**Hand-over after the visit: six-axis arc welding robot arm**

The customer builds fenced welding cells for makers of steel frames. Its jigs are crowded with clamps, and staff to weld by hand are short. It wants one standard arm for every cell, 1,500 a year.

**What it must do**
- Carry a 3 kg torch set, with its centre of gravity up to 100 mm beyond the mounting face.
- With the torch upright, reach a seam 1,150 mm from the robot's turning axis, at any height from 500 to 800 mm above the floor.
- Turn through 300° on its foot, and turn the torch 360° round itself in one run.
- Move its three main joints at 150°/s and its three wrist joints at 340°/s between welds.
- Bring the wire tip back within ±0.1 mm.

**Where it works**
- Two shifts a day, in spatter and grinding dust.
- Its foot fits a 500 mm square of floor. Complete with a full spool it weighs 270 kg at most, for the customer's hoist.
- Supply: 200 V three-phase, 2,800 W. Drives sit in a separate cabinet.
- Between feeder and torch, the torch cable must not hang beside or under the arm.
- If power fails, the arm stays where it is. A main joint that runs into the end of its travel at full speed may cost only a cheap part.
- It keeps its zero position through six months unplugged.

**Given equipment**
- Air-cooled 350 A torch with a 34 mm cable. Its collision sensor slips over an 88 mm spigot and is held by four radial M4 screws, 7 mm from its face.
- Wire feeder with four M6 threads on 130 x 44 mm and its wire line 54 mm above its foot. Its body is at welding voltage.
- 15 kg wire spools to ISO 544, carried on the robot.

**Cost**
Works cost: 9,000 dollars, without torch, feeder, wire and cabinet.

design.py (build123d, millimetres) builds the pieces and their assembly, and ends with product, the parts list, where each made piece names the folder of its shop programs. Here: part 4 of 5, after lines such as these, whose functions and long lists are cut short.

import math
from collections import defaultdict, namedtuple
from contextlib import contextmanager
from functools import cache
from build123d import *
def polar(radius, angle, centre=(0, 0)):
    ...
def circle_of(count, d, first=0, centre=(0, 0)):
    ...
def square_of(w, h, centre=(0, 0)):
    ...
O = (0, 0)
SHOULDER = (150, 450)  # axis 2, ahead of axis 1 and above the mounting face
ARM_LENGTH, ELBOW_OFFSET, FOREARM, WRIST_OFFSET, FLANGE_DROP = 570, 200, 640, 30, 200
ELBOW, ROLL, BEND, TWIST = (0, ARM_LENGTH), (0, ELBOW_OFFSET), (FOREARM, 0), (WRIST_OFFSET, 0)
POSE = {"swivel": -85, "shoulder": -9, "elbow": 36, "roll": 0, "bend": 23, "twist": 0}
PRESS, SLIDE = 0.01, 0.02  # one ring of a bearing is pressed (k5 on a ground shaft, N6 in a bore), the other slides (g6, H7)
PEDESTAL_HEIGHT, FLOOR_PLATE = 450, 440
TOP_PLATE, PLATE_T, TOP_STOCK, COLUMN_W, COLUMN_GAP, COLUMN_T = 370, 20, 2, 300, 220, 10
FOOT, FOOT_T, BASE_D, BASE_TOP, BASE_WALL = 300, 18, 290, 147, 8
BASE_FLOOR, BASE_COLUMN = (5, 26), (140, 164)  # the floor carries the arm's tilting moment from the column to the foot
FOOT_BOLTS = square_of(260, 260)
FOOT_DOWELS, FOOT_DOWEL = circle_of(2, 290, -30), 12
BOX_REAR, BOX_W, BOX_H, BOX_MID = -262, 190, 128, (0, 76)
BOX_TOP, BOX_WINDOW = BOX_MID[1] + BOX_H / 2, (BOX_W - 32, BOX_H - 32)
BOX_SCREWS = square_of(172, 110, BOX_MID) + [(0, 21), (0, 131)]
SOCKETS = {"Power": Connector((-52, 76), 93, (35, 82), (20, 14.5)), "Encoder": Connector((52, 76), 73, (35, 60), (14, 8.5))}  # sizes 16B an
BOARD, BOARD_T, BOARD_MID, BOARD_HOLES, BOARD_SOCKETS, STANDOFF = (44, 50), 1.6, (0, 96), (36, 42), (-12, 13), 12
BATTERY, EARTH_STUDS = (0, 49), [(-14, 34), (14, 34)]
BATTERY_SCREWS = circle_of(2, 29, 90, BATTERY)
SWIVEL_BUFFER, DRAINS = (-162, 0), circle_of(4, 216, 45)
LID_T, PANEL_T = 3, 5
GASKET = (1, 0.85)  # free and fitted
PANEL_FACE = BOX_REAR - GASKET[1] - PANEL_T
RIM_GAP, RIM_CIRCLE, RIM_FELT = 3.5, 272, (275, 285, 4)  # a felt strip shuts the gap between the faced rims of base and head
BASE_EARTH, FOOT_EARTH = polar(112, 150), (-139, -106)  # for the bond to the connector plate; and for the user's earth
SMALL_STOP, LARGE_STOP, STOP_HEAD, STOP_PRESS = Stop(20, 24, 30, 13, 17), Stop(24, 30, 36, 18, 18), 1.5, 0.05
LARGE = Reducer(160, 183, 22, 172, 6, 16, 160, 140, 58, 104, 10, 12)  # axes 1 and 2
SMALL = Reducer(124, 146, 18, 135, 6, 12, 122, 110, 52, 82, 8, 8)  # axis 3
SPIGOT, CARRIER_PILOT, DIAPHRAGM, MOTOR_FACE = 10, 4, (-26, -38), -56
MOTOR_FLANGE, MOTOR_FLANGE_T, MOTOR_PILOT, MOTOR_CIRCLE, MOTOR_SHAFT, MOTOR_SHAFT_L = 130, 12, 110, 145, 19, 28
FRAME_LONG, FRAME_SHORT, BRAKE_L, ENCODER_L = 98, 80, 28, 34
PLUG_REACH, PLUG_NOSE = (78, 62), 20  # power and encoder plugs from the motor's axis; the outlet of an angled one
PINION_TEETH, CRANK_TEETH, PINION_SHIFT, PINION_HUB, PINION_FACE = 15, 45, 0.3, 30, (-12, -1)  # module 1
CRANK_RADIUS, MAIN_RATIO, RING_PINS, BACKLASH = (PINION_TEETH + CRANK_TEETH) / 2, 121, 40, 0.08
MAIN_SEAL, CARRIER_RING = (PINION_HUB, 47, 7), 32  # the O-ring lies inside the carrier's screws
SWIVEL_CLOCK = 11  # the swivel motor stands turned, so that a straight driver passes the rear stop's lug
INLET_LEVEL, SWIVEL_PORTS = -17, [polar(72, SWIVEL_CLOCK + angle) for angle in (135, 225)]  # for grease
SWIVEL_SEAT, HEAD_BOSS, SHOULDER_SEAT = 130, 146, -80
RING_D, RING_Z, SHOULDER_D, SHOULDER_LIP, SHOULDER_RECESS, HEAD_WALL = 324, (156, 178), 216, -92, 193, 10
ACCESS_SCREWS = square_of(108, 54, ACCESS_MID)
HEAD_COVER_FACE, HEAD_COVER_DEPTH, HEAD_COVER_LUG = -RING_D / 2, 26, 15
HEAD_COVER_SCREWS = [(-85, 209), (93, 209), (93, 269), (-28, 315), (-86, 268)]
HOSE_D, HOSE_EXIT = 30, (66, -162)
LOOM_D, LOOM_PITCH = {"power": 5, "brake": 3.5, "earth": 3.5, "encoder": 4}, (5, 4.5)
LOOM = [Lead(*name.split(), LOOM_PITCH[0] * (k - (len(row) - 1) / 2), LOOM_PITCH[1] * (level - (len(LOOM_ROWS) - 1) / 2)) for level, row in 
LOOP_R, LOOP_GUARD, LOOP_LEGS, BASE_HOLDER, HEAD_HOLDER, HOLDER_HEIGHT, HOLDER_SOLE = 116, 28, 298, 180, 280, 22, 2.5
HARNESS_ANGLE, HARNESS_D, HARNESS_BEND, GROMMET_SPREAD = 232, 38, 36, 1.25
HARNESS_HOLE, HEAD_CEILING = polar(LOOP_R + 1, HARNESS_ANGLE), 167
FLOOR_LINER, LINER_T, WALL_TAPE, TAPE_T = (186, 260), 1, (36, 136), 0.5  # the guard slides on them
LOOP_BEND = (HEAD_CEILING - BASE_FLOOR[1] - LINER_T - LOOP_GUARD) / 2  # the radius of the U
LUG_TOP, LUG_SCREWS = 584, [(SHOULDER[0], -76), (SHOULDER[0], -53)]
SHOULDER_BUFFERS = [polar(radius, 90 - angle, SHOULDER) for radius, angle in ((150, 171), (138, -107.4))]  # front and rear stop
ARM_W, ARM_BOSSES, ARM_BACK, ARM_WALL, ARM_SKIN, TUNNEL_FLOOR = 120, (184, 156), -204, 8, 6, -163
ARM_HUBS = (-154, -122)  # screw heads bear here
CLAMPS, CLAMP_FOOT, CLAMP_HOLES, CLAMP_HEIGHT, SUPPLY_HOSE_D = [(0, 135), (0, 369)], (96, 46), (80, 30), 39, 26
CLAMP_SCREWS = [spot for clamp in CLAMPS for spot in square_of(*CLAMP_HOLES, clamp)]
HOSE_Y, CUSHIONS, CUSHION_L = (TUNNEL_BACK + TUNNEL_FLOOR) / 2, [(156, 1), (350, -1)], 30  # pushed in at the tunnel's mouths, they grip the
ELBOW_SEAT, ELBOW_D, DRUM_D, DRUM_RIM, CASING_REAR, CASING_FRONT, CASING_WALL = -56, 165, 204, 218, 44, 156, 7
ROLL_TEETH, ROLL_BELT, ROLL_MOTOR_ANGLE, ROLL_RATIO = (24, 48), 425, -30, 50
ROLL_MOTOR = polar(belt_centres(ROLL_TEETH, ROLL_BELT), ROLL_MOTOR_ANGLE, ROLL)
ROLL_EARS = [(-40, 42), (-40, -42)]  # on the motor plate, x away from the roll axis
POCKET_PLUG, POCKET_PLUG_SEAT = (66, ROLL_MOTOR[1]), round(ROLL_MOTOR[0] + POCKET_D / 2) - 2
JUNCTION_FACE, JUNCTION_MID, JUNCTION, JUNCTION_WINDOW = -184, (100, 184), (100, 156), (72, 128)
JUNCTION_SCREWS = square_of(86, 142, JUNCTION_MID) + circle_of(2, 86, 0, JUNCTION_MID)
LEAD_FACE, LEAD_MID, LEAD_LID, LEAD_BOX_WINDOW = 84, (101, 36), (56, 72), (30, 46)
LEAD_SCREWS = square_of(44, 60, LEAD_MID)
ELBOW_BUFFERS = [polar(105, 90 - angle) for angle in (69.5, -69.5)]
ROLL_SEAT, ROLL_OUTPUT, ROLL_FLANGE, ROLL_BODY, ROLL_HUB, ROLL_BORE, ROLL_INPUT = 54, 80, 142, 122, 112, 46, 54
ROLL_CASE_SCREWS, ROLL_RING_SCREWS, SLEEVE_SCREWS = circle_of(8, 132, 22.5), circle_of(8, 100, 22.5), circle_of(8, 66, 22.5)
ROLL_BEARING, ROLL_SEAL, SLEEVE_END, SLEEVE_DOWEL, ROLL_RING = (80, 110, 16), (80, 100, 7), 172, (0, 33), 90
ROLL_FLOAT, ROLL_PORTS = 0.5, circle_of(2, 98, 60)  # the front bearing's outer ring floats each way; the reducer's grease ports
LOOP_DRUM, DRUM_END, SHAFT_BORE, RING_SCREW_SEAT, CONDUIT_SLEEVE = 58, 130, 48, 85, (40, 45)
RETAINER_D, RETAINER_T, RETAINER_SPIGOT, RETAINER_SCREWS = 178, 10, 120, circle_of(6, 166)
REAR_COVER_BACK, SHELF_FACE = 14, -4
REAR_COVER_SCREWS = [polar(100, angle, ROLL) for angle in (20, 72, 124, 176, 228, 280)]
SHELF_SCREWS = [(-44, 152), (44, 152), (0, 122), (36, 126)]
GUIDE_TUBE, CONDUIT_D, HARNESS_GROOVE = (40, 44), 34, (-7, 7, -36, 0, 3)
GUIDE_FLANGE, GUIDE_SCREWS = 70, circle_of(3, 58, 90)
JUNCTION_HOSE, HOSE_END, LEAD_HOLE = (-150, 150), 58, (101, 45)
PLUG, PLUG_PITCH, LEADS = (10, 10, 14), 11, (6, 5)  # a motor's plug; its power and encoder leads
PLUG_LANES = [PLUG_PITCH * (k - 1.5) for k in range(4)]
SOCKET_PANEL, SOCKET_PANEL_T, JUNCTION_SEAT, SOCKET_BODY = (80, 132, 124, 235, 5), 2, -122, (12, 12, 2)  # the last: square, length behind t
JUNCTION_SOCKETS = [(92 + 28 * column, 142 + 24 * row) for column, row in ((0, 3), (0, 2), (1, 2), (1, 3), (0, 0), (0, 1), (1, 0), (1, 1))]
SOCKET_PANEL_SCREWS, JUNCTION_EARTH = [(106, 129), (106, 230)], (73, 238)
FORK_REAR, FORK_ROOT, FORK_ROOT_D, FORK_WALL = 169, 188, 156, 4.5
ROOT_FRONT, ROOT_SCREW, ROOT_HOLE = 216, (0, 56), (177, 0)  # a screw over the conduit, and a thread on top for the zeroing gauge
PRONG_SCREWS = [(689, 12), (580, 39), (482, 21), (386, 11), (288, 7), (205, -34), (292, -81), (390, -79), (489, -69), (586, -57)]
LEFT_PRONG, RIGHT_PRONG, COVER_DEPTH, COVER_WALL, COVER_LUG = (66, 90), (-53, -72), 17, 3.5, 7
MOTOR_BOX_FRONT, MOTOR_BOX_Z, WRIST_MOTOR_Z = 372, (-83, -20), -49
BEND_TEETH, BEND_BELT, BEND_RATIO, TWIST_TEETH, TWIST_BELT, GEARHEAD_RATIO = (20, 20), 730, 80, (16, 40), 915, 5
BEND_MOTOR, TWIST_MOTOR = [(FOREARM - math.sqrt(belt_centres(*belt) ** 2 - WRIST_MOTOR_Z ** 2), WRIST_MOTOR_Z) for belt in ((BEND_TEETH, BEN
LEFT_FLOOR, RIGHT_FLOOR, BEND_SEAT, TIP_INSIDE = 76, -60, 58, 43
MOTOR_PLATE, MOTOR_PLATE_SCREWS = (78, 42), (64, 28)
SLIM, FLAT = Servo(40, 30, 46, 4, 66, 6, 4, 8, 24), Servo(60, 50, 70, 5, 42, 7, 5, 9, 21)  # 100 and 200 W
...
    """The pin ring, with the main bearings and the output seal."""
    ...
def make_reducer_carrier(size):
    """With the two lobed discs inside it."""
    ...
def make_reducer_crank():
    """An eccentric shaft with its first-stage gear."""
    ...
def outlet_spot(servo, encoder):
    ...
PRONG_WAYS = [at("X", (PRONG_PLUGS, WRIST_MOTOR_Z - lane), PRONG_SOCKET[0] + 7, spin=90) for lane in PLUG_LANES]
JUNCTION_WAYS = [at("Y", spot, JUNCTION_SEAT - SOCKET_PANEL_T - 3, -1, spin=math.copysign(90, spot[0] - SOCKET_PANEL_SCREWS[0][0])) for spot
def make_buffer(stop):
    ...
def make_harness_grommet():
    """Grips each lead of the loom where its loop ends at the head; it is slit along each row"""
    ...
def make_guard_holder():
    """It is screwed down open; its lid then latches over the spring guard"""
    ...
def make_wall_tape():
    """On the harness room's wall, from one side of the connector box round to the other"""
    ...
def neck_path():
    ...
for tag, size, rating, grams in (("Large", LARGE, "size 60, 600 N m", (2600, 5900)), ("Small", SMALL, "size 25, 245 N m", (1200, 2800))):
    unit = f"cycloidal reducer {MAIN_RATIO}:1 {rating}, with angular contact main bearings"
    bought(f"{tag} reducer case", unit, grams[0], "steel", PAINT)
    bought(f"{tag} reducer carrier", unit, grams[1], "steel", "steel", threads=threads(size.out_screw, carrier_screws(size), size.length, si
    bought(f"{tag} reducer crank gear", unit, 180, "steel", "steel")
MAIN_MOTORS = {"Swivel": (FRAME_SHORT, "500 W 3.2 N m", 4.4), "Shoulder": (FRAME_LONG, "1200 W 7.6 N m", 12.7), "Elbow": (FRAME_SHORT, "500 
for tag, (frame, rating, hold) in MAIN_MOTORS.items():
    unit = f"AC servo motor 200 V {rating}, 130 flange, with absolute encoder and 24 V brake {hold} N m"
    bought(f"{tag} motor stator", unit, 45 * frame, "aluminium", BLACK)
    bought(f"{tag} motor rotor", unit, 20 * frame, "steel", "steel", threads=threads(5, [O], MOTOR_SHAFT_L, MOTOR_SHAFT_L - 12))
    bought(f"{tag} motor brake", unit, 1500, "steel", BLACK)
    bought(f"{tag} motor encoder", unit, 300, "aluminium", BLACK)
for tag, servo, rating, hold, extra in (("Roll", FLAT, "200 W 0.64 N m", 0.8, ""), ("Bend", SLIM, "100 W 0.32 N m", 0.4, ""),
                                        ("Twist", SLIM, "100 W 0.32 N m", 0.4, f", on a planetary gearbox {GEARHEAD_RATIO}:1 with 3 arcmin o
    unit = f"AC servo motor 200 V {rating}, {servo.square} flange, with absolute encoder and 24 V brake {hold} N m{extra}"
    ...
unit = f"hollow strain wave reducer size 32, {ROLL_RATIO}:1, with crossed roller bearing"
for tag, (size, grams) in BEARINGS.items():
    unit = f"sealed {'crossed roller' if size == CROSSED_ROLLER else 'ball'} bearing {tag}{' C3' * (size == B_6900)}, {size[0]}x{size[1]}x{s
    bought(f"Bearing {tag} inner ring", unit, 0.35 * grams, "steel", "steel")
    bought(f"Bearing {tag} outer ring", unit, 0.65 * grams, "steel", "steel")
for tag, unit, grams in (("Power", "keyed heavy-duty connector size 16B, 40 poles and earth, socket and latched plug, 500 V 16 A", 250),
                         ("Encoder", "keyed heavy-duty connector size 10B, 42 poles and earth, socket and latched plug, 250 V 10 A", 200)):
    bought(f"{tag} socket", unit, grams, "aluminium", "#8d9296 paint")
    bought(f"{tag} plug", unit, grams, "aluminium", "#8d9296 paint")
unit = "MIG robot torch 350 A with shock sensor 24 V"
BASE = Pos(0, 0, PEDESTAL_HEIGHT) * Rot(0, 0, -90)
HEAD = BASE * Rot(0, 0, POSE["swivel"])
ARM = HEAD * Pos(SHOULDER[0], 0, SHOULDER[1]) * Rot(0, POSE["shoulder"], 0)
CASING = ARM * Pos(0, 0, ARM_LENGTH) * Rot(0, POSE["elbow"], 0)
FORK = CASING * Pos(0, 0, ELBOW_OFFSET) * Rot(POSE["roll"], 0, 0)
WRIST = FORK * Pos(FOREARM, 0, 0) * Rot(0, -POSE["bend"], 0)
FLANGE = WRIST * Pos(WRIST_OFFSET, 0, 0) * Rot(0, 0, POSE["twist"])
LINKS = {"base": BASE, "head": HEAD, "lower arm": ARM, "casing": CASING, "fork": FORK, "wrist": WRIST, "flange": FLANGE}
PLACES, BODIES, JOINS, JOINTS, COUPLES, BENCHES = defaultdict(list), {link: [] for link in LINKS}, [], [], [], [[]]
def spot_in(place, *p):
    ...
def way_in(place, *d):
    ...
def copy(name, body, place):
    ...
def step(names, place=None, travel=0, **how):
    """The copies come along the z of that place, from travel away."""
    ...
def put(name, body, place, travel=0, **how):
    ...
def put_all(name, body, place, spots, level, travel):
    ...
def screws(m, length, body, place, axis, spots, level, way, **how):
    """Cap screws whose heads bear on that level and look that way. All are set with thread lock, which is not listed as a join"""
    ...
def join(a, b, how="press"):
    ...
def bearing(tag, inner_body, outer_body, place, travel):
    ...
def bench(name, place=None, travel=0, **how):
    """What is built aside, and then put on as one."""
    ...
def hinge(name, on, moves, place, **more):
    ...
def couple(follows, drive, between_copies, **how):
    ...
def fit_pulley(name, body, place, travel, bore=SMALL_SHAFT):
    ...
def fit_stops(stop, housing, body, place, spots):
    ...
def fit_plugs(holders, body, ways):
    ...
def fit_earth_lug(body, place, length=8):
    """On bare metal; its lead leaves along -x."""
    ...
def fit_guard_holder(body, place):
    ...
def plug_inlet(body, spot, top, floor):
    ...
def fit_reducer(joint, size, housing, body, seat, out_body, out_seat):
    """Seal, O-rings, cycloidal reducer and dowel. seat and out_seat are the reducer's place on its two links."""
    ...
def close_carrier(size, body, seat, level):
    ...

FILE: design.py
def fit_main_motor(tag, body, seat, out_seat, spin, crank, **how):
    joint, frame = tag.lower(), MAIN_MOTORS[tag][0]
    rotor, face, shaft = f"{joint} rotor", seat * Pos(0, 0, MOTOR_FACE) * Rot(0, 0, spin), out_seat * Pos(0, 0, MOTOR_FACE)
    with bench(f"{joint} motor", seat, **(how or {"travel": -70})):
        step([copy(f"{tag} motor stator", body, face), copy(f"{tag} motor rotor", rotor, shaft),
              copy(f"{tag} motor brake", body, face * Pos(0, 0, -frame)), copy(f"{tag} motor encoder", body, face * Pos(0, 0, -frame - BRAKE_L))])
        step([copy("Key 6x16", rotor, shaft * Pos(MOTOR_SHAFT / 2 - 3.5, 0, 8))], shaft * at("X"), 10)
        pinion = put("Input pinion", rotor, out_seat, 30)
        put("Sealing washer", rotor, out_seat * Pos(0, 0, PINION_FACE[1]), 10)
        screws(5, 35, rotor, out_seat, "Z", [O], PINION_FACE[1] + 1, 1)
    screws(8, 25, body, face, "Z", circle_of(4, MOTOR_CIRCLE, 45), -MOTOR_FLANGE_T, -1, travel=300)
    hinge(rotor, body, rotor, face)
    couple(rotor, f"{joint} crank 1", [pinion, crank], ratio=-MAIN_RATIO / RING_PINS)  # the teeth give 3 to 1 on the carrier, whose own turn makes up the rest
    return face * Pos(0, 0, -frame)


def small_motor(tag, servo, body, face, shaft):
    """The copies of a wrist servo."""
    rotor = f"{tag.lower()} rotor"
    hinge(rotor, body, rotor, face)
    return [copy(f"{tag} motor stator", body, face), copy(f"{tag} motor rotor", rotor, shaft), copy(f"{tag} motor brake", body, face * Pos(0, 0, -servo.frame)),
            copy(f"{tag} motor encoder", body, face * Pos(0, 0, -servo.frame - SMALL_BRAKE_L))]


def fit_motor_plate(name, servo, body, face):
    put(name, body, face, 30)
    screws(servo.screw, servo.flange + servo.plate, body, face, "Z", servo_screws(servo), -servo.flange, -1)


def clamp_motor_plate(servo, body, face, slots):
    put_all("Plate washer", body, face, slots, servo.plate, 5)
    screws(4, 12, body, face, "Z", slots, servo.plate + 0.8, 1)


def fit_sealed(name, place, back):
    """A housing on the bend axis, with its shaft seal, whose lip looks toward the gears."""
    with bench(f"{name.lower()} with seal", place, 50):
        housing = put(name, "fork", place)
        join(put("Input seal", "fork", place * at("Z", O, back, -1), 20), housing)


def fit_bevel_gear(body, shaft, apex, **key_way):
    step([copy("Key 3x8", body, apex * Pos(BEVEL_BORE / 2 - KEY_SUNK, 0, -BEVEL_NOSE - 9.5))], apex * at("X"), **(key_way or {"travel": 6}))
    gear = join(put("Bevel gear", body, apex, 56), shaft)
    put("Gear washer", body, apex * Pos(0, 0, -BEVEL_NOSE), 46)
    screws(4, 10, body, apex, "Z", [O], 1 - BEVEL_NOSE, 1)
    return gear


hinge("swivel", "base", "head", BASE * at("Z", O, SWIVEL_SEAT - 25))
hinge("shoulder", "head", "lower arm", ARM * at("Y", O, SHOULDER_SEAT - 25))
hinge("elbow", "lower arm", "casing", CASING * at("Y", O, ELBOW_SEAT - 25))
hinge("roll", "casing", "fork", FORK * at("X", O, ROLL_OUTPUT))
hinge("bend", "fork", "wrist", WRIST * at("Y", way=-1))
hinge("twist", "wrist", "flange", FLANGE * at("Z", O, HEAD_FACE))

# ---- pedestal: fillet welds, MAG
foot = put("Pedestal foot", "base", BASE * Pos(0, 0, -PEDESTAL_HEIGHT))
column = step([copy("Pedestal web", "base", BASE * at("X", (0, -PEDESTAL_HEIGHT / 2), -COLUMN_T / 2))], BASE, 20)[:]
column += step([copy("Pedestal flange", "base", BASE * at("Y", (0, -PEDESTAL_HEIGHT / 2), way * COLUMN_GAP / 2, way)) for way in (1, -1)], BASE, PEDESTAL_HEIGHT)
top = put("Pedestal top", "base", BASE * Pos(0, 0, -PLATE_T), 20)
JOINS += [[plate, end, "weld"] for plate in column for end in (foot, top)] + [[plate, column[0], "weld"] for plate in column[1:]]
for name, spot in zip(("Dowel 12x24", "Foot pin"), FOOT_DOWELS):
    join(put(name, "base", BASE * at("Z", spot, -FOOT_DOWEL - 2, spin=math.degrees(math.atan2(spot[1], spot[0]))), 20), top)

# ---- axis 1
seat, out_seat = HEAD * at("Z", O, SWIVEL_SEAT, -1), BASE * at("Z", O, SWIVEL_SEAT, -1)
with bench("swivel", BASE, 40):
    head = put("Turning head", "head", HEAD)
    join(put("Harness grommet", "head", HEAD * at("Z", HARNESS_HOLE, RING_Z[1], spin=HARNESS_ANGLE), 15), head, "snap")
    fit_guard_holder("head", HEAD * at("Z", polar(LOOP_R, HEAD_HOLDER), HEAD_CEILING, -1, HEAD_HOLDER))
    crank = fit_reducer("swivel", LARGE, put("Swivel adapter", "head", seat, 60), "head", seat, "base", out_seat)
    with bench("base with buffer", BASE, -120):
        base = put("Base", "base", BASE)
        fit_stops(SMALL_STOP, base, "base", BASE * Pos(0, 0, BOX_TOP + 1), [SWIVEL_BUFFER])
        for name, level in (("Floor liner", BASE_FLOOR[1]), ("Wall tape", 0), ("Rim felt", BASE_TOP)):
            join(put(name, "base", BASE * Pos(0, 0, level), BASE_TOP), base, "glue")  # self-adhesive
        fit_guard_holder("base", BASE * at("Z", polar(LOOP_R, BASE_HOLDER), BASE_FLOOR[1] + LINER_T, 1, BASE_HOLDER))
        fit_earth_lug("base", BASE * Pos(*BASE_EARTH, BASE_FLOOR[1]))
        screws(5, 8, "base", BASE, "Z", [FOOT_EARTH], FOOT_T + 1, 1)
    close_carrier(LARGE, "base", out_seat, LARGE.length + 16)
for spot in FOOT_BOLTS:
    from_the_side = [way_in(BASE, 0, 0, 45), way_in(BASE, *spot, 0)]
    put("Foot washer", "base", BASE * Pos(*spot, FOOT_T), path=from_the_side)
    screws(16, 40, "base", BASE, "Z", [spot], FOOT_T + 3, 1, path=from_the_side)
SWIVEL_PLUGS = fit_main_motor("Swivel", "head", seat, out_seat, 45 + SWIVEL_CLOCK, crank, path=[way_in(HEAD, *move) for move in ((0, 0, 60), (6, 28, 35), (6, 4, 25), (0, 0, 20), (0, 4, 50), (0, 0, 280))])

step([copy("Grease plug", "head", seat * at("Z", spot, MOTOR_FACE, -1)) for spot in SWIVEL_PORTS], seat, -12)
plate = BASE * at("X", O, PANEL_FACE)
put("Connector gasket", "base", BASE * at("X", O, BOX_REAR - sum(GASKET) / 2), -20)
with bench("connector panel", plate, -50):
    panel = put("Connector plate", "base", plate)
    for standoff in put_all("Standoff", "base", plate, square_of(*BOARD_HOLES, BOARD_MID), 0, 14):
        join(standoff, panel)
    put("Battery board", "base", plate * Pos(*BOARD_MID, STANDOFF), 10)
    screws(3, 8, "base", plate, "Z", square_of(*BOARD_HOLES, BOARD_MID), STANDOFF + BOARD_T, 1)
    put("Encoder battery", "base", plate * Pos(*BATTERY, PANEL_T), 20)
    screws(4, 8, "base", plate, "Z", BATTERY_SCREWS, PANEL_T + 3, 1)
    step([copy(f"{tag} socket", "base", plate * at("Z", size.spot, 0, -1)) for tag, size in SOCKETS.items()], plate, -45)
    screws(4, 8, "base", plate, "Z", socket_screws(), -4, -1)
    for spot, spin in zip(EARTH_STUDS, (0, 180)):
        fit_earth_lug("base", plate * at("Z", spot, PANEL_T, spin=spin), 6)
screws(5, 14, "base", plate, "Z", BOX_SCREWS, 0, -1)
step([copy(f"{tag} plug", "base", plate * at("Z", size.spot, 0, -1)) for tag, size in SOCKETS.items()], plate, -20)

# ---- axis 2
seat, out_seat = HEAD * at("Y", SHOULDER, SHOULDER_SEAT, -1), ARM * at("Y", O, SHOULDER_SEAT, -1)
crank = fit_reducer("shoulder", LARGE, head, "head", seat, "lower arm", out_seat)
SHOULDER_PLUGS = fit_main_motor("Shoulder", "head", seat, out_seat, 0, crank)
fit_stops(LARGE_STOP, head, "head", HEAD * at("Y", O, SHOULDER_LIP, -1), SHOULDER_BUFFERS)
plug_inlet("head", *SHOULDER_INLET)
screws(4, 6, "head", HEAD, "Z", LUG_SCREWS, LUG_TOP, 1)  # they keep the threads for the zeroing gauge clean
arm = step([copy("Lower arm", "lower arm", ARM)], out_seat, 60)[0]
close_carrier(LARGE, "lower arm", out_seat, SHOULDER_SEAT - ARM_HUBS[0])

# ---- axes 4 and 3, built into the casing on the bench
seat, out_seat = CASING * at("Y", O, ELBOW_SEAT, -1), ARM * at("Y", ELBOW, ELBOW_SEAT, -1)
fixed, rolling = CASING * at("X", ROLL), FORK * at("X")
with bench("elbow", seat, -130):
    casing = put("Elbow casing", "casing", CASING)
    with bench("roll drive", fixed, -150):
        unit = step([copy("Roll wave generator", "roll input", fixed), copy("Roll circular spline", "fork", rolling), copy("Roll flexspline unit", "casing", fixed)])
        shaft = put("Roll shaft", "fork", rolling, 20)
        screws(5, 16, "fork", rolling, "Z", ROLL_RING_SCREWS, RING_SCREW_SEAT, 1)
        join(put("Cable tie", "fork", rolling * Pos(0, 0, DRUM_END - 4), in_place="tied"), shaft, "tie")
        join(put("Dowel 6x14", "fork", rolling * Pos(*SLEEVE_DOWEL, SLEEVE_END - 7), 16), shaft)
        large = fit_pulley("Roll pulley", "roll input", fixed * at("Z", O, ROLL_PULLEYS + PULLEY_W, -1), 20, ROLL_INPUT)
    screws(5, 20, "casing", fixed, "Z", ROLL_CASE_SCREWS, CASING_REAR, -1)
    step([copy("Wrist grease plug", "casing", fixed * at("Z", spot, CASING_REAR, -1)) for spot in ROLL_PORTS], fixed, -8)
    inner, outer = bearing("6916", "fork", "casing", fixed * Pos(0, 0, CASING_FRONT - ROLL_BEARING[2]), 50)
    join(inner, shaft)
    retainer = put("Bearing retainer", "casing", fixed * Pos(0, 0, CASING_FRONT), 30)
    screws(4, 12, "casing", fixed, "Z", RETAINER_SCREWS, CASING_FRONT + 5, 1)
    join(put("Roll seal", "casing", fixed * Pos(0, 0, CASING_FRONT + RETAINER_T - ROLL_SEAL[2]), 30), retainer)
    face, shaft_place = CASING * at("X", ROLL_MOTOR, CASING_REAR, -1, ROLL_MOTOR_ANGLE), CASING * at("X", ROLL_MOTOR, CASING_REAR, -1)
    with bench("roll motor", face, 100):
        step(small_motor("Roll", FLAT, "casing", face * Rot(0, 0, 180), shaft_place))
        fit_motor_plate("Roll motor plate", FLAT, "casing", face)
        small = fit_pulley("Roll motor pulley", "roll rotor", CASING * at("X", ROLL_MOTOR, ROLL_PULLEYS), -20, FLAT.shaft)
    clamp_motor_plate(FLAT, "casing", face, ROLL_EARS)
    belt = put("Roll belt", "casing", CASING * at("X", ROLL_MOTOR, ROLL_PULLEYS + PULLEY_W / 2, 1, ROLL_MOTOR_ANGLE + 180), in_place="wound")  # each belt is laid on slack and its motor drawn back
    hinge("roll input", "casing", "roll input", fixed * Pos(0, 0, ROLL_SEAT))
    couple("roll input", "roll", unit[:2], ratio=ROLL_RATIO + 1, unit=True)  # the circular spline is the output
    couple("roll rotor", "roll input", [small, large], belt=belt)
    step([copy("Rear cover", "casing", CASING)], fixed, -160)
    screws(6, 30, "casing", CASING, "X", REAR_COVER_SCREWS, CASING_REAR - 18, -1, travel=150)
    put("Guide tube", "casing", fixed, -100)
    screws(4, 12, "casing", fixed, "Z", GUIDE_SCREWS, REAR_COVER_BACK - 5, -1)
    crank = fit_reducer("elbow", SMALL, casing, "casing", seat, "lower arm", out_seat)
    fit_stops(LARGE_STOP, casing, "casing", seat, ELBOW_BUFFERS)
    plug_inlet("casing", *ELBOW_INLET)
    put("Wrist grease plug", "casing", CASING * at("Y", POCKET_PLUG, POCKET_PLUG_SEAT), 8)
close_carrier(SMALL, "lower arm", out_seat, ELBOW_SEAT - ARM_HUBS[1])
ELBOW_PLUGS = fit_main_motor("Elbow", "casing", seat, out_seat, 0, crank)

# ---- fork
with bench("fork with sleeve", rolling, 100):
    fork = put("Fork", "fork", FORK)
    join(put("Conduit sleeve", "fork", rolling, -25), fork, "glue")  # retaining compound
screws(6, 30, "fork", rolling, "Z", SLEEVE_SCREWS[:5] + SLEEVE_SCREWS[7:], FORK_ROOT, 1)
screws(6, 30, "fork", rolling, "Z", SLEEVE_SCREWS[5:7], FORK_ROOT, 1, travel=230)
for plug in put_all("Blanking plug", "fork", rolling, DRIVER_HOLES, MOTOR_BOX_FRONT, 10):
    join(plug, fork, "snap")
put("Fork bridge", "fork", FORK * Pos(0, 0, MOTOR_BOX_Z[1]), path=[way_in(FORK, 32, 0, 0), way_in(FORK, 0, 0, 100)])  # on liquid sealant
screws(4, 10, "fork", FORK, "Z", BRIDGE_SCREWS, MOTOR_BOX_Z[1] + BRIDGE_T, 1)
screws(5, 8, "fork", FORK, "X", [ROOT_SCREW], ROOT_FRONT, 1)

# ---- axis 6, built into the wrist on the bench; gear lid and wrist cap lie on liquid sealant
MESH = math.degrees(math.atan2(-SHAFT[1], WRIST_OFFSET))
SHAFT_SPIN = (MESH * SPUR_TEETH[0] + (MESH + 180) * SPUR_TEETH[1] - 180) % 360 / SPUR_TEETH[0]  # tooth meets gap
upright, left, right = WRIST * at("Z", SHAFT, spin=SHAFT_SPIN), FORK * at("Y", BEND), FORK * at("Y", BEND, way=-1)
with bench("wrist", WRIST, -130):
    wrist = put("Wrist body", "wrist", WRIST)
    join(put("Sleeve seal", "wrist", WRIST * at("Z", TWIST, GEAR_ROOM + SLEEVE_SEAL[2], -1), 40), wrist)
    upper = bearing("6900", "twist shaft", "wrist", upright * Pos(0, 0, -BEVEL_SEAT - B_6900[2]), 70)
    with bench("transmission", upright, -180):
        shaft = put("Transmission shaft", "twist shaft", upright)
        lower = bearing("6802", "twist shaft", "wrist", upright * Pos(0, 0, GEAR_ROOM), 160)
    JOINS += [[upper[1], wrist, "press"], [upper[0], shaft, "press"], [lower[0], shaft, "press"]]
    put("Mesh shim", "twist shaft", upright * Pos(0, 0, -BEVEL_SEAT), 56)
    driven_bevel = fit_bevel_gear("twist shaft", shaft, upright, path=[way_in(upright, 5, 0, 0), way_in(upright, 0, 0, 60)])
    put("Gear lid", "wrist", WRIST * Pos(0, 0, COLUMN_TOP), 20)
    screws(3, 8, "wrist", WRIST, "Z", GEAR_LID_SCREWS, COLUMN_TOP + LID_T, 1)
    join(put("Flange pin", "wrist", WRIST * at("Z", CAP_PIN, HEAD_FACE + 6, -1, CAP_CLOCK), 12), wrist)
    with bench("output", WRIST, -50):
        output = put("Output flange", "flange", FLANGE)
        with bench("cap with seal", WRIST, 50):
            cap = put("Wrist cap", "wrist", WRIST)
            join(put("Flange seal", "wrist", WRIST * Pos(*TWIST, CAP_FACE + 0.5), -10), cap)
        bearing("RA7008", "flange", "wrist", FLANGE * Pos(0, 0, ROLLER_TOP - CROSSED_ROLLER[2]), 50)
        ring = put("Ring gear", "flange", FLANGE, 40)
        screws(4, 20, "flange", FLANGE, "Z", GEAR_SCREWS, SPUR_FACE[1], 1)
    screws(3, 12, "wrist", WRIST, "Z", CAP_SCREWS, CAP_FACE + 4, -1)
    for axis, spot, level, _ in WRIST_PORTS + [("Z", SHAFT, COLUMN_TOP + LID_T, COLUMN_TOP)]:
        put("Wrist grease plug", "wrist", WRIST * at(axis, spot, level, math.copysign(1, level)), 8)
    screws(4, 6, "wrist", WRIST, "Y", PAD_SCREWS, HEAD_PAD, 1)
    left_rings = bearing("6807", "fork", "wrist", left * Pos(0, 0, LEFT_HUB - B_6807[2]), 15)
    right_rings = bearing("6812", "fork", "wrist", right * Pos(0, 0, RIGHT_HUB - B_6812[2]), 15)
    step([copy("Cable support", "wrist", WRIST)], WRIST * at("X"), 40)
    screws(4, 10, "wrist", WRIST, "X", SUPPORT_SCREWS, SUPPORT_FACE + SUPPORT_T, 1)
hinge("twist shaft", "wrist", "twist shaft", upright * Pos(0, 0, GEAR_ROOM))
couple("twist shaft", "twist", [shaft, ring], ratio=-SPUR_TEETH[1] / SPUR_TEETH[0])

# ---- axis 5, in the right prong; the input cap lies on liquid sealant
housing = put("Bend housing", "fork", right, 50)
screws(4, 12, "fork", right, "Z", HOUSING_SCREWS, BEND_SEAT + 5, 1)
flexspline = step([copy("Bend flexspline", "wrist", WRIST * at("Y", way=-1)), copy("Bend circular spline", "fork", right)], right, 50)[0]
screws(5, 12, "wrist", WRIST, "Y", FLEX_SCREWS, -FLEX_SEAT - FLEX_BOSS, -1)
with bench("bend input", right, 40):
    shaft = put("Bend input shaft", "bend input", right)
    rings = [bearing("6900", "bend input", "fork", right * Pos(0, 0, INPUT_BEARINGS[0]), -25)]
    fit_sealed("Input cap", right, INPUT_SEAL_BACK)
    rings.append(bearing("6900", "bend input", "fork", right * Pos(0, 0, INPUT_BEARINGS[1]), 25))
    step([copy("Key 2x10", "bend input", right * Pos(SMALL_SHAFT / 2 - 1.2, 0, 42))], right * at("X"), 8)
    generator = put("Bend wave generator", "bend input", right, -20)
    put("Generator washer", "bend input", right * Pos(0, 0, GENERATOR - 1), -10)
    screws(3, 6, "bend input", right, "Z", [O], GENERATOR - 1, -1)
screws(3, 16, "fork", right, "Z", SPLINE_SCREWS, BEND_SEAT, 1)
put("Wrist grease plug", "fork", right * Pos(*BEND_INLET, BEND_SEAT), 8)
JOINS += [[inner, shaft, "press"] for inner, _ in rings] + [[right_rings[1], wrist, "press"]]
large = fit_pulley("Bend pulley", "bend input", FORK * at("Y", BEND, BEND_PULLEYS), -20)
face = FORK * at("Y", BEND_MOTOR, RIGHT_FLOOR, -1)
with bench("bend motor", face, 130):
    step(small_motor("Bend", SLIM, "fork", face * Rot(0, 0, 180), face))
    fit_motor_plate("Wrist motor plate", SLIM, "fork", face)
    small = fit_pulley("Bend pulley", "bend rotor", FORK * at("Y", BEND_MOTOR, BEND_PULLEYS + PULLEY_W, -1), 20)
clamp_motor_plate(SLIM, "fork", face, square_of(*MOTOR_PLATE_SCREWS))
slope = math.degrees(math.atan2(-WRIST_MOTOR_Z, FOREARM - BEND_MOTOR[0]))
belt = put("Bend belt", "fork", FORK * at("Y", BEND_MOTOR, BEND_PULLEYS + PULLEY_W / 2, -1, slope), in_place="wound")
hinge("bend input", "fork", "bend input", right * Pos(0, 0, BEND_SEAT))
couple("bend input", "bend", [generator, flexspline], ratio=-BEND_RATIO, unit=True)
couple("bend rotor", "bend input", [small, large], belt=belt)

# ---- the drive of axis 6, in the left prong
turning = WRIST * at("Y", spin=90 - SHAFT_SPIN)
with bench("bevel input", left, 50):
    shaft = put("Bevel shaft", "bevel input", turning)
    rings = [bearing("6900", "bevel input", "fork", left * Pos(0, 0, BEVEL_BEARINGS[0]), -25)]
    driving_bevel = fit_bevel_gear("bevel input", shaft, turning * at("Z", O, SHAFT[1], -1))
    fit_sealed("Bevel cartridge", left, BEVEL_SEAL_BACK)
    put("Wave washer", "fork", left * Pos(0, 0, BEVEL_BEARINGS[1] - WAVE_WASHER.fitted), 25)  # draws the shaft the way that the teeth push it
    rings.append(bearing("6900", "bevel input", "fork", left * Pos(0, 0, BEVEL_BEARINGS[1]), 25))
    put("Cartridge shim", "fork", left * Pos(0, 0, LEFT_FLOOR), -35)
    put("Bearing shim", "fork", left * Pos(0, 0, LEFT_HUB), -25)
screws(4, 12, "fork", left, "Z", CARTRIDGE_SCREWS, CARTRIDGE_SEAT + 4, 1)
JOINS += [[inner, shaft, "press"] for inner, _ in rings] + [[left_rings[1], wrist, "press"]]
large = fit_pulley("Twist pulley", "bevel input", turning * Pos(0, 0, TWIST_PULLEYS), 20, BEVEL_BORE)
face = FORK * at("Y", TWIST_MOTOR, LEFT_FLOOR)
with bench("twist motor", face, 165):
    unit = step([copy("Twist gearbox case", "fork", face), copy("Twist gearbox carrier", "twist gearbox", face),
                 *small_motor("Twist", SLIM, "fork", face * Pos(0, 0, -GEARHEAD_L), face * Pos(0, 0, -GEARHEAD_L))])
    fit_motor_plate("Wrist motor plate", SLIM, "fork", face)
    small = fit_pulley("Twist motor pulley", "twist gearbox", FORK * at("Y", TWIST_MOTOR, TWIST_PULLEYS + PULLEY_W, -1), -20)
clamp_motor_plate(SLIM, "fork", face, square_of(*MOTOR_PLATE_SCREWS))
slope = math.degrees(math.atan2(-WRIST_MOTOR_Z, FOREARM - TWIST_MOTOR[0]))
belt = put("Twist belt", "fork", FORK * at("Y", TWIST_MOTOR, TWIST_PULLEYS + PULLEY_W / 2, -1, slope), in_place="wound")
hinge("bevel input", "wrist", "bevel input", left * Pos(0, 0, LEFT_HUB))  # its bearings are in the fork's cartridge, on the bend axis; the twist motor makes up for the bend
hinge("twist gearbox", "fork", "twist gearbox", face)
couple("bevel input", "twist shaft", [driving_bevel, driven_bevel], ratio=1)
couple("twist gearbox", "bevel input", [small, large], belt=belt)
couple("twist rotor", "twist gearbox", [unit[3], unit[1]], ratio=GEARHEAD_RATIO, unit=True)

# ---- sockets, under the right prong's cover and the junction lid
holder = step([copy("Prong socket", "fork", FORK)], right, 30)[0]
screws(4, 10, "fork", FORK, "Y", PRONG_SOCKET_SCREWS, PRONG_SEAT - 4, -1)
fit_plugs([holder] * len(PRONG_WAYS), "fork", PRONG_WAYS)
face = CASING * at("Y", O, JUNCTION_SEAT, -1)
with bench("junction", face, 80):
    panel = put("Socket panel", "casing", face)
    holders = [join(name, panel, "snap") for name in step([copy("Junction socket", "casing", CASING * way) for way in JUNCTION_WAYS], face, -10)]
screws(4, 10, "casing", face, "Z", SOCKET_PANEL_SCREWS, SOCKET_PANEL_T, 1)
fit_earth_lug("casing", CASING * at("Y", JUNCTION_EARTH, JUNCTION_SEAT, -1, 90))
fit_plugs(holders, "casing", JUNCTION_WAYS)

# ---- covers, once the harness is plugged in; those of the prongs lie on liquid sealant
for name, level, way in (("Left prong cover", LEFT_PRONG[1], 1), ("Right prong cover", RIGHT_PRONG[1], -1)):
    step([copy(name, "fork", FORK * Pos(0, level, 0))], left, 20 * way)
    screws(4, 16, "fork", FORK, "Y", PRONG_SCREWS, level + way * COVER_LUG, way)
join(put("Grommet", "casing", CASING * at("Z", LEAD_HOLE, -2, -1), 14), casing, "snap")
join(put("Hose grommet", "casing", CASING * at("X", JUNCTION_HOSE, JUNCTION_MID[0] - JUNCTION[0] / 2, -1), 14), casing, "snap")
for tag, level, way, spots in (("Junction", JUNCTION_FACE, -1, JUNCTION_SCREWS), ("Lead", LEAD_FACE, 1, LEAD_SCREWS)):
    lid = level + way * (GASKET[1] + LID_T / 2)
    put(f"{tag} gasket", "casing", CASING * at("Y", O, level + (way * GASKET[1] + GASKET[0]) / 2, -1), -20 * way)
    put(f"{tag} lid", "casing", CASING * at("Y", O, lid + LID_T / 2, -1), -20 * way)
    screws(4, 12, "casing", CASING, "Y", spots, lid + way * LID_T / 2, way)
for z, way in CUSHIONS:
    join(put("Hose cushion", "lower arm", ARM * at("Z", (0, HOSE_Y), z, way), path=[way_in(ARM, 0, 0, -86 * way), way_in(ARM, 0, -60, 0)]), arm)
put_all("Hose clamp", "lower arm", ARM * at("Y", O, ARM_BACK, -1), CLAMPS, 0, 20)
screws(5, 14, "lower arm", ARM, "Y", CLAMP_SCREWS, ARM_BACK - 4, -1)
sleeve = step([copy("Hose sleeve", "head", HEAD * Pos(*HOSE_EXIT, 284))], HEAD * at("Y"), -20)[0]
join(sleeve, step([copy("Head cover", "head", HEAD)], HEAD * at("Y"), -20)[0], "clamp")
screws(5, 25, "head", HEAD, "Y", HEAD_COVER_SCREWS, HEAD_COVER_FACE - HEAD_COVER_LUG, -1)

# ---- feeder
with bench("shelf", fixed, -20):
    end_plate = put("Shelf end plate", "casing", CASING * at("X", O, SHELF_FACE - END_PLATE_T))
    join(step([copy("Feeder shelf", "casing", CASING)], fixed, -20)[0], end_plate, "weld")  # fillet weld, MAG
screws(8, 25, "casing", CASING, "X", SHELF_SCREWS, SHELF_FACE - END_PLATE_T, -1)
put("Feeder insulator", "casing", CASING * Pos(0, 0, SHELF_TOP), 20)
put("Feeder body", "casing", CASING, 20)
put_all("Insulating bush", "casing", CASING, FEEDER_SCREWS, SHELF_TOP - SHELF_T, -10)
level = SHELF_TOP - SHELF_T - BUSH_FLANGE[1]
washers = put_all("Bush washer", "casing", CASING, FEEDER_SCREWS, level - BUSH_WASHER[1], -10)
screws(6, 25, "casing", CASING, "Z", FEEDER_SCREWS, level - BUSH_WASHER[1], -1)
for cap, washer in zip(put_all("Insulating cap", "casing", CASING, FEEDER_SCREWS, level, -12), washers):
    join(cap, washer)
face = CASING * at("Y", FEEDER_MOTOR, -20, -1)
put("Feeder motor", "casing", face, 20)
screws(5, 20, "casing", face, "Z", FEEDER_MOTOR_SCREWS, -12, -1)
put("Conduit plug", "casing", fixed * Pos(0, 0, FEEDER_X + 86), 24)
put("Air coupling", "casing", CASING * Location(Plane(AIR_END, z_dir=AIR_WAY)), 10)

# ---- torch
join(put("Flange pin", "flange", FLANGE * at("Z", TOOL_DOWEL, 6 - FLANGE_DROP, -1, 45), 12), output)
put("Torch flange", "flange", FLANGE, -20)
screws(4, 16, "flange", FLANGE, "Z", TOOL_SCREWS, -FLANGE_DROP - 9, -1)
NOZZLE = FLANGE * Location(Plane(neck_path() @ 1, x_dir=(0, 1, 0), z_dir=neck_path() % 1))
step([copy(name, "flange", FLANGE) for name in ("Shock sensor", "Torch holder", "Torch neck")] + [copy(name, "flange", NOZZLE) for name in ("Gas nozzle", "Contact tip")], FLANGE, -30)
for axis in "XY":
    for way in (1, -1):
        screws(4, 8, "flange", FLANGE, axis, [(0, SENSOR_SCREW_Z)], way * (TORCH_FLANGE_D / 2 + 2.5), way)

# ---- spool
spindle = HEAD * at("Y", SPOOL)
put("Access plate", "head", HEAD * at("Y", O, BRACKET_FACE, -1), -20)
with bench("spool holder", spindle, 20):
    put("Spool bracket", "head", HEAD)
    put("Wire guide", "head", HEAD * at("Z", WIRE_GUIDE, BRACKET_TOP - BRACKET_T, -1), 20)
step([copy("Bracket washer", "head", HEAD * at("Y", spot, BRACKET_FACE + BRACKET_T)) for spot in ACCESS_SCREWS], spindle, 10)
screws(8, 25, "head", HEAD, "Y", ACCESS_SCREWS, BRACKET_FACE + BRACKET_T + 1.6, 1)
put("Guard spacer", "head", spindle * Pos(0, 0, BRACKET_FACE + BRACKET_T), 20)
put("Spool guard", "head", spindle * Pos(0, 0, SPINDLE_FOOT - GUARD_T), 20)
put("Spool spindle", "head", spindle, 40)
screws(12, 40, "head", spindle, "Z", [O], BRACKET_FACE, -1)
put("Drag washer", "head", spindle * Pos(0, 0, SPOOL_Y[0] - DRAG_WASHER[1]), 120)
step([copy(name, "spool", spindle * Pos(0, 0, SPOOL_Y[0])) for name in ("Spool", "Welding wire")], spindle, 120)
put("Keyed washer", "head", spindle * Pos(0, 0, SPOOL_Y[1]), 25)
put("Drag spring", "head", spindle * Pos(0, 0, SPINDLE_END - DRAG_SPRING.fitted), 25)
put("Spool knob", "head", spindle * Pos(0, 0, SPINDLE_END), 25)
hinge("spool", "head", "spool", spindle * Pos(0, 0, SPOOL_Y[0]), holds_by=["Drag washer-1", "Spool-1"])


# ================================================================ cables; a point is a link, a place and a heading in that link's frame
AHEAD, BACK, LEFT, RIGHT, UP, DOWN = (1, 0, 0), (-1, 0, 0), (0, 1, 0), (0, -1, 0), (0, 0, 1), (0, 0, -1)
CLAMPED, PINS, FLOOR = ARM_BACK - CLAMP_HEIGHT, PANEL_FACE + 14, -PEDESTAL_HEIGHT
BOARD_PLUGS, EARTH = PANEL_FACE + STANDOFF + 9, "#7fa82a plastic"

def cable(d, *points, finish="black rubber"):
    return {"d": d, "finish": finish, "through": [[link, spot_in(LINKS[link], *place), way_in(LINKS[link], *Vector(heading).normalized())] for link, place, heading in points]}


def on(link, *points):
    return [(link, place, heading) for place, heading in zip(points[::2], points[1::2])]


def round_about(link, axis, centre, radius, level, *angles):
    """Points of an arc round an axis; a single one heads clockwise."""
    turn = 90 if angles[-1] > angles[0] else -90
    return [(link, tuple(point(axis, polar(radius, angle, centre), level)), tuple(point(axis, polar(1, angle + turn), 0))) for angle in angles]


def plug_of(link, plugs, encoder, angled=False):
    """Where a lead enters a main motor's plug."""
    place, level = LINKS[link].inverse() * plugs, -BRAKE_L - ENCODER_L / 2 if encoder else -BRAKE_L / 2
    if angled:
        return link, spot_in(place, PLUG_NOSE, 9 - PLUG_REACH[encoder], level), way_in(place, *BACK)
    return link, spot_in(place, 0, -PLUG_REACH[encoder], level), way_in(place, *LEFT)


def lead_end(link, place, spot, heading):
    """A point given in the frame of a plug or motor."""
    return link, spot_in(place, *spot), way_in(place, *heading)


def from_socket(k):
    return lead_end("casing", JUNCTION_WAYS[k], (0, 0, -SOCKET_PANEL_T - 3 - sum(SOCKET_BODY[1:])), DOWN)


def motor_place(tag, link, encoder):
    return LINKS[link].inverse() * PLACES[f"{tag} motor {'encoder' if encoder else 'brake'}"][0]


def abreast(way, side, outward, inward):
    """A lane beside a bundle's middle. At the first point outward lies along side, which then follows the bends."""
    points, side = [], Vector(side)
    for link, place, heading in way:
        ahead = Vector(heading).normalized()
        side = (side - ahead * side.dot(ahead)).normalized()
        points.append((link, tuple(Vector(place) + side * outward + side.cross(ahead) * inward), heading))
    return points


def lane_in(bundle, lead):
    """A lead's lane from the middle of a branch of the loom."""
    return lead.outward - sum(other.outward for other in bundle) / len(bundle), lead.inward - sum(other.inward for other in bundle) / len(bundle)


def upright_bend(link, radius, centre, level, bend, *angles):
    """Points of an upright arc that is wrapped round the swivel axis at that radius; its centre is an angle round the axis, at that level."""
    way = 1 if angles[-1] > angles[0] else -1
    places = [(centre + math.degrees(out * bend / radius), out, up) for out, up in (polar(1, angle) for angle in angles)]
    return [(link, (*polar(radius, angle), level + up * bend), (*polar(-way * up, angle + 90), way * out)) for angle, out, up in places]


def swivel_loop(outward=0, inward=0):
    """From holder to holder, in a lane of the guard. The U springs open between floor and ceiling, and travels half as far as the head"""
    radius, floor, legs = LOOP_R + outward, BASE_FLOOR[1] + LINER_T, (0, 30, 60, 90)
    middle, bend = (floor + HEAD_CEILING) / 2, LOOP_BEND - inward
    turn = (BASE_HOLDER + HEAD_HOLDER + POSE["swivel"] + LOOP_LEGS) / 2 + math.degrees(LOOP_BEND / LOOP_R - LOOP_BEND / radius)
    return [*round_about("base", "Z", O, radius, floor + HOLDER_HEIGHT + inward, BASE_HOLDER - 6, BASE_HOLDER + 6),
            *round_about("base", "Z", O, radius, middle - bend, *[turn - back for back in legs[::-1]]),
            *upright_bend("base", radius, turn, middle, bend, *range(-72, 90, 18)),
            *round_about("head", "Z", O, radius, middle + bend, *[turn - POSE["swivel"] - back for back in legs]),
            *round_about("head", "Z", O, radius, HEAD_CEILING - HOLDER_HEIGHT - inward, HEAD_HOLDER + 6, HEAD_HOLDER - 6)]


def box_bow(lead):
    """From its base socket to the guard, in a slack bow that lets the connector plate be drawn back"""
    encoder = lead.kind == "encoder"
    y, z = SOCKETS["Encoder" if encoder else "Power"].spot
    outward, inward = lane_in([other for other in LOOM if (other.kind == "encoder") == encoder], lead)
    if encoder:
        return abreast(on("base", (PINS, y, z), AHEAD, (-230, y, z), AHEAD, (-160, 69, 88), AHEAD, (-122, 48, 72), (0.5, -1, -0.5)), RIGHT, outward, inward)
    descent = [("base", (*polar(39 - outward, angle, (-154, 16)), z + inward - drop), (*polar(1, angle - 90), -0.3)) for angle, drop in ((135, 9), (90, 18), (45, 27))]
    return on("base", (PINS, y - outward, z + inward), AHEAD) + round_about("base", "Z", (-233, -13), 39 + outward, z + inward, -90, -45, 0) + descent


def head_rise(lead):
    """From the guard's end it dips, and bends up through the grommet"""
    outward, inward = GROMMET_SPREAD * lead.outward, GROMMET_SPREAD * lead.inward
    radius, foot = math.hypot(*HARNESS_HOLE) + outward, HEAD_CEILING - 2
    dip = upright_bend("head", radius, HARNESS_ANGLE + math.degrees(HARNESS_BEND / radius), foot, HARNESS_BEND + inward, -90, -135)
    return dip + abreast(on("head", (*HARNESS_HOLE, foot), UP, (*HARNESS_HOLE, RING_Z[1] + 8), UP), polar(1, HARNESS_ANGLE), outward, inward)


def head_branch(lead):
    """Above the grommet the loom parts: round the bowl to the motors of axes 1 and 2, and through the head's cover into the hose"""
    motors, encoder = {"swivel": SWIVEL_PLUGS, "shoulder": SHOULDER_PLUGS}, lead.kind == "encoder"
    parting = on("head", (-34, -107, 238), (1, -0.25, 0.15))
    if lead.to not in motors:
        to_hose = on("head", (26, -151, 231), (1, -0.6, 0), (*HOSE_EXIT, 270), UP)
        return abreast(parting, RIGHT, lead.outward, lead.inward) + abreast(to_hose, RIGHT, *lane_in([other for other in LOOM if other.to not in motors], lead))
    round_bowl = parting + on("head", (40, -104, 246), (1, 0.5, 0.1), (96, -56, 258), (0.65, 1, 0.3))
    to_plug = {("swivel", False): on("head", (112, 14, 274), (0, 1, 0.15), (97, 44, 279), (-1, 0.6, 0.1)),
               ("swivel", True): on("head", (108, 10, 297), (-0.1, 1, 0.4), (88, 39, 309), (-1, 0.5, 0.2)),
               ("shoulder", False): on("head", (124, -4, 282), (0.45, 1, 0.6), (145, 58, 324), (0.15, 1, 0.7)),
               ("shoulder", True): on("head", (122, -8, 292), (0.45, 1, 0.6), (158, 52, 336), (0.35, 1, 0.5), (164, 98, 354), (-0.2, 1, 0.6))}[lead.to, encoder]
    branch = [other for other in LOOM if other.to == lead.to and (other.kind == "encoder") == encoder]
    return abreast(round_bowl, RIGHT, lead.outward, lead.inward) + abreast([*to_plug, plug_of("head", motors[lead.to], encoder)], AHEAD, *lane_in(branch, lead))


def loom_lead(lead):
    return cable(LOOM_D[lead.kind], *box_bow(lead), *swivel_loop(lead.outward, lead.inward), *head_rise(lead), *head_branch(lead))


def junction_tails(k):
    """Out of the hose's other end, in a slack bow under the lid to a plug; the elbow's power plug takes its brake lead too"""
    x, z = JUNCTION_SOCKETS[k]
    lane, rise = polar(9, (60, 140, 100, 20, 215, 175, 255, 300)[k], JUNCTION_HOSE), (z - JUNCTION_HOSE[1]) / (x - 68)
    reach = 20 / math.hypot(1, rise)
    bow = () if k in (4, 5) else ((x - reach, JUNCTION_FACE + 18, z - reach * rise), (1, 0, rise))
    way = [*on("casing", (HOSE_END, *lane), AHEAD, *bow), lead_end("casing", JUNCTION_WAYS[k], (0, 0, PLUG[2]), DOWN)]
    if k == 4:
        return [cable(LOOM_D["power"], *abreast(way, UP, LOOM_D["brake"] / 2, 0)), cable(LOOM_D["brake"], *abreast(way, DOWN, LOOM_D["power"] / 2, 0))]
    return [cable(LOOM_D["encoder" if k in (2, 3, 5, 7) else "power"], *way)]


def casing_leads(encoder):
    """From the junction socket: axis 3 through the lead box, axis 4 under the roll shaft"""
    side, motor = 1 if encoder else -1, motor_place("Roll", "casing", encoder)
    x, y = outlet_spot(FLAT, encoder)
    return [cable(6 if encoder else 8, from_socket(4 + encoder),
                  *on("casing", (99 + 4 * side, -76, 145 + 3 * side), (0, 1, -0.4 * encoder), (100 + 4 * side, -36, 132), (0, 1, -0.6), (101 + 5 * side, 28, 74), (0, 0.6, -1), (LEAD_HOLE[0] + 4 * side, LEAD_HOLE[1], 14), DOWN,
                      (LEAD_HOLE[0] + 4 * side, LEAD_HOLE[1], -6), DOWN, (74 + 2 * side, 80 + 8 * side, -50 + 6 * side), (-1, 1 + 0.3 * side, -0.8 + 0.2 * side)),
                  plug_of("casing", ELBOW_PLUGS, encoder, angled=True)),
            cable(LEADS[encoder], from_socket(6 + encoder), *on("casing", (118 + 5 * side, -66, 145 + 3 * side), (0, 1, -0.2 * encoder), (106 + 8 * side, 0, 148), (-0.15, 1, 0.1)),
                  lead_end("casing", motor, (x + 3, y, sum(OUTLET) / 2), BACK))]


def wrist_lead(k):
    """From the junction socket in a rolling loop between the casing's wall and the roll shaft's drum, along the groove to the prong's socket; and the motor's own lead to its plug"""
    tag, encoder = (("Bend", False), ("Twist", False), ("Twist", True), ("Bend", True))[k]
    plane, outer, inner, z = ROLL_RING + 4 + 6.5 * k, 90, LOOP_DRUM / 2 + 3, WRIST_MOTOR_Z - PLUG_LANES[k]
    groove = ((3.3, -26), (-3.3, -26), (3.3, -32), (-3.3, -32))[k]
    outlet = lead_end("fork", motor_place(tag, "fork", encoder), (*outlet_spot(SLIM, encoder), OUTLET[tag == "Bend"]), UP if tag == "Bend" else DOWN)
    window = on("fork", (LEAD_WINDOW[1] - 6, PRONG_PLUGS + 20, z), RIGHT) if k != 2 else []
    return [cable(LEADS[encoder], from_socket(k), *round_about("casing", "X", ROLL, outer, plane, 150 if k in (0, 3) else 165, 120, 90, 45), ("casing", (plane, *polar(67.5, 19.5, ROLL)), (0, -1, -1)),
                  *round_about("fork", "X", O, inner, plane, 45, 95, 145, 195), ("fork", (plane + 4, *polar(inner, 235)), (0.6, *polar(1, 325))),
                  *on("fork", (DRUM_END + 2.5 * k, *groove), AHEAD, (FORK_ROOT + 2, *groove), AHEAD, (PRONG_SOCKET[0], -44, z), RIGHT, (PRONG_SOCKET[0], PRONG_SEAT, z), RIGHT)),
            cable(LEADS[encoder], outlet, *window, ("fork", (LEAD_WINDOW[1] - 26, PRONG_PLUGS, z), BACK), lead_end("fork", PRONG_WAYS[k], (0, 0, PLUG[2]), DOWN))]


def battery_leads(pole, finish):
    y = BOARD_MID[0] + pole
    return [cable(1.4, *on("base", (PANEL_FACE + PANEL_T + 17, y, BATTERY[1]), AHEAD, (BOX_REAR + 34, y, 65), UP, (BOARD_PLUGS, y, BOARD_MID[1] + BOARD_SOCKETS[0]), BACK), finish=finish),
            cable(1.4, *on("base", (BOARD_PLUGS, y, BOARD_MID[1] + BOARD_SOCKETS[1]), AHEAD, (BOX_REAR + 34 - pole, 22, 103), (0, 1, -0.3), (PINS, 42 - pole, 96), BACK), finish=finish)]


# Rails, all fused in the controller's cabinet, whose emergency stop opens the servo contactors and lets the brakes fall:
#   200 V three-phase, an amplifier for each axis, through the power socket's 16 A contacts (33 of 40 used):
#     swivel and elbow 4 A (11 peak) on 0.75 mm2; shoulder 9 A (26 peak) on two contacts and two such cores a phase; roll 1.6 A (5 peak), bend and twist 0.9 A (2.8 peak) on 0.34 mm2
#     a four-core power lead each for swivel and elbow, two for the shoulder, a six-core one each for roll, bend and twist; those of axes 3 to 6 end in the junction box
#   24 V, 2.5 A, from the brake relays: six brakes on pairs of 0.34 mm2; a brake lead each for axes 1 to 3, a pair in the power leads of axes 4 to 6
#   Earth: 2.5 mm2 from the power socket to the connector plate and on to the base, and through the loom to the elbow casing; a core in each power lead
#   5 V, 1 A, from the encoder inputs: six serial absolute encoders; encoder socket, and a screened lead each with three pairs of 0.14 mm2
#   3.6 V, 0.2 mA, from the lithium battery through the battery board: keeps the encoders' turn count; a pair in each encoder lead
#   24 V, 20 mA, from the stop circuit's input: the shock sensor's normally closed contact; supply hose and torch conduit
# From the welding source: 24 V, 5 A for the feeder's motor, in the supply hose with the gas; 350 A in the welding cable, with the return through the work
CABLES = [
    *map(loom_lead, LOOM), cable(LOOP_GUARD, *swivel_loop(), finish="zinc steel"),
    *[run for k in range(len(JUNCTION_SOCKETS)) for run in junction_tails(k)], *casing_leads(False), *casing_leads(True), *[run for k in range(4) for run in wrist_lead(k)],
    # The leads of axes 3 to 6 and the casing's earth in one hose, with a slack bow at each joint: head cover, lower arm, junction box
    cable(HOSE_D, *on("head", (*HOSE_EXIT, 266), UP, (*HOSE_EXIT, 296), UP, (85, -197, 376), (0.9, -0.85, 1)), *on("lower arm", (0, -201, 2), (0.55, 0.4, 1), (0, HOSE_Y, 150), UP, (0, HOSE_Y, 400), UP, (-11, -191, 490), (-0.3, 0, 1)),
          *on("casing", (-68, -180, 30), (-0.2, 0.15, 1), (34, *JUNCTION_HOSE), AHEAD, (HOSE_END, *JUNCTION_HOSE), AHEAD)),
    # Battery to board, board to the encoder socket, earth
    *battery_leads(-1, "red plastic"), *battery_leads(1, "black plastic"),
    cable(3.5, *on("base", (PINS, SOCKETS["Power"].spot[0] - 14, 56), AHEAD, (BOX_REAR + 26, -68, 43), DOWN, (BOX_REAR + 8, -54, 31), (-0.7, 1, 0), (PANEL_FACE + PANEL_T + 2.4, EARTH_STUDS[0][0] - 14, EARTH_STUDS[0][1]), LEFT), finish=EARTH),
    cable(3.5, *on("base", (PANEL_FACE + PANEL_T + 2.4, EARTH_STUDS[1][0] + 14, EARTH_STUDS[1][1]), LEFT, (BOX_REAR + 20, 46, 33), AHEAD, (-195, 10, 28), AHEAD, (BASE_EARTH[0] - 48, BASE_EARTH[1], 32), AHEAD,
                   (BASE_EARTH[0] - 14, BASE_EARTH[1], BASE_FLOOR[1] + 2.4), AHEAD), finish=EARTH),
    cable(3.5, *on("casing", (HOSE_END, *polar(9, 340, JUNCTION_HOSE)), AHEAD, (JUNCTION_EARTH[0], JUNCTION_SEAT - 8, 166), UP, (JUNCTION_EARTH[0], JUNCTION_SEAT - 2.4, JUNCTION_EARTH[1] - 14), UP), finish=EARTH),
    # Torch conduit: wire, gas, welding current and the shock sensor's pair
    cable(CONDUIT_D, *on("casing", (FEEDER_X + 300, *ROLL), AHEAD, (ROLL_RING, *ROLL), AHEAD), *on("fork", (FORK_ROOT, 0, 0), AHEAD, (330, 0, 42), (1, 0, 0.32), (500, 0, 68), AHEAD),
          ("wrist", (WRIST_OFFSET, 0, -95), DOWN), ("flange", (0, 0, -250), DOWN), finish="#2c3036 plastic"),
    # Supply hose, through the clamps of the lower arm; below them it hangs free
    cable(SUPPLY_HOSE_D, *on("casing", (FEEDER_X + 85, -46, 222), AHEAD, (-230, -120, 150), (1, -0.6, -0.45), (-40, -225, -10), (0.7, -0.3, -1)), *on("lower arm", (0, CLAMPED, 390), DOWN, (0, CLAMPED, 114), DOWN),
          ("head", (150, -290, 230), DOWN), *on("base", (-300, -190, -200), DOWN, (-440, -200, FLOOR + SUPPLY_HOSE_D / 2), BACK)),
    cable(5, *on("casing", (FEEDER_X + 78, -46, 240), UP, (FEEDER_X + 56, -46, 312), BACK, (FEEDER_X + 28, -46, 290), (-0.4, 0, -0.9))),  # on to the feeder's motor
    # Welding cable; it hangs free, and its points on the head only give its sag
    cable(22, *on("casing", (FEEDER_X + 74, -20, 189), RIGHT, (FEEDER_X + 80, -92, 117), DOWN), *on("head", (-250, -175, 985), (0, -0.5, -1), (-193, -310, 578), (0.4, -0.1, -1), (62, -325, 213), (0.6, 0, -1)),
          *on("base", (-315, -140, 0), DOWN, (-315, -140, -300), DOWN, (-440, -140, FLOOR + 11), BACK)),
    # Blow-out hose of the torch, not connected
    cable(8, *on("casing", (-182, 22, 188), (0, 1, -0.5), (-184, 84, 112), (-0.2, 0.1, -1), (-201, 85, -33), DOWN, (-105, 85, -262), (1, 0, -0.95), AIR_END, AIR_WAY), finish="#2f7fe0 plastic"),
    # The wire from the spool to its guide, and its 2 m liner on to the feeder, which comes 1.52 m away at most; it arches free
    cable(1.2, *on("head", (SPOOL[0] - 116, WIRE_GUIDE[1], SPOOL[1] + 12), (0.1, 0, 1), (*WIRE_GUIDE, BRACKET_TOP - 20), UP), finish="copper"),
    cable(8, *on("head", (*WIRE_GUIDE, BRACKET_TOP + 8), UP, (-560, 220, 930), (-1, -0.1, 0.2), (-980, 130, 1330), (0, -0.2, 1)), *on("casing", (FEEDER_X - 480, 35, 190), (1, -0.2, 0.3), (FEEDER_X - 112, *ROLL), AHEAD)),
    # To the cabinet
    *[cable(18, *on("base", (BOX_REAR - PANEL_T - 88, y, z), BACK, (-440, y, -10), DOWN, (-440, y, FLOOR + 90), DOWN, (-520, y, FLOOR + 9), BACK)) for (y, z), *_ in SOCKETS.values()],
]


def copies(name, piece):
    return [place * piece for place in PLACES[name]]


if __name__ == "__main__":
    assembly = Compound(children=[
        *copies("Pedestal foot", make_pedestal_foot()),  # Pedestal foot
        *copies("Pedestal web", make_pedestal_web()),  # Pedestal web
        *copies("Pedestal flange", make_pedestal_flange()),  # Pedestal flange
        *copies("Pedestal top", make_pedestal_top()),  # Pedestal top
        *copies("Dowel 12x24", make_dowel(FOOT_DOWEL, 24)),  # Dowel 12x24
        *copies("Foot pin", make_diamond_pin(FOOT_DOWEL, SLIDE)),  # Foot pin
        *copies("Turning head", make_turning_head()),  # Turning head
        *copies("Harness grommet", make_harness_grommet()),  # Harness grommet
        *copies("Guard holder", make_guard_holder()),  # Guard holder
        *copies("Swivel adapter", make_swivel_adapter()),  # Swivel adapter
        *copies("Motor shaft seal", make_lip_seal(MAIN_SEAL)),  # Motor shaft seal
        *copies("O-ring 156x2", make_o_ring(156)),  # O-ring 156x2
        *copies("Large reducer crank gear", make_reducer_crank()),  # Large reducer crank gear
        *copies("Large reducer case", make_reducer_case(LARGE)),  # Large reducer case
        *copies("Large reducer carrier", make_reducer_carrier(LARGE)),  # Large reducer carrier
        *copies("Cap screw M6x50", make_cap_screw(6, 50)),  # Cap screw M6x50
        *copies("O-ring 32x2", make_o_ring(32)),  # O-ring 32x2
        *copies("Diamond pin", make_diamond_pin(6)),  # Diamond pin
        *copies("Base", make_base()),  # Base
        *copies("Small stop", make_small_stop()),  # Small stop
        *copies("Small buffer", make_buffer(SMALL_STOP)),  # Small buffer
        *copies("Floor liner", make_floor_liner()),  # Floor liner
        *copies("Wall tape", make_wall_tape()),  # Wall tape
        *copies("Rim felt", round_part(0, *RIM_FELT[1:], bore=RIM_FELT[0])),  # Rim felt
        *copies("Cap screw M5x8", make_cap_screw(5, 8)),  # Cap screw M5x8
        *copies("Connector gasket", make_connector_gasket()),  # Connector gasket
        *copies("Cap screw M10x30", make_cap_screw(10, 30)),  # Cap screw M10x30
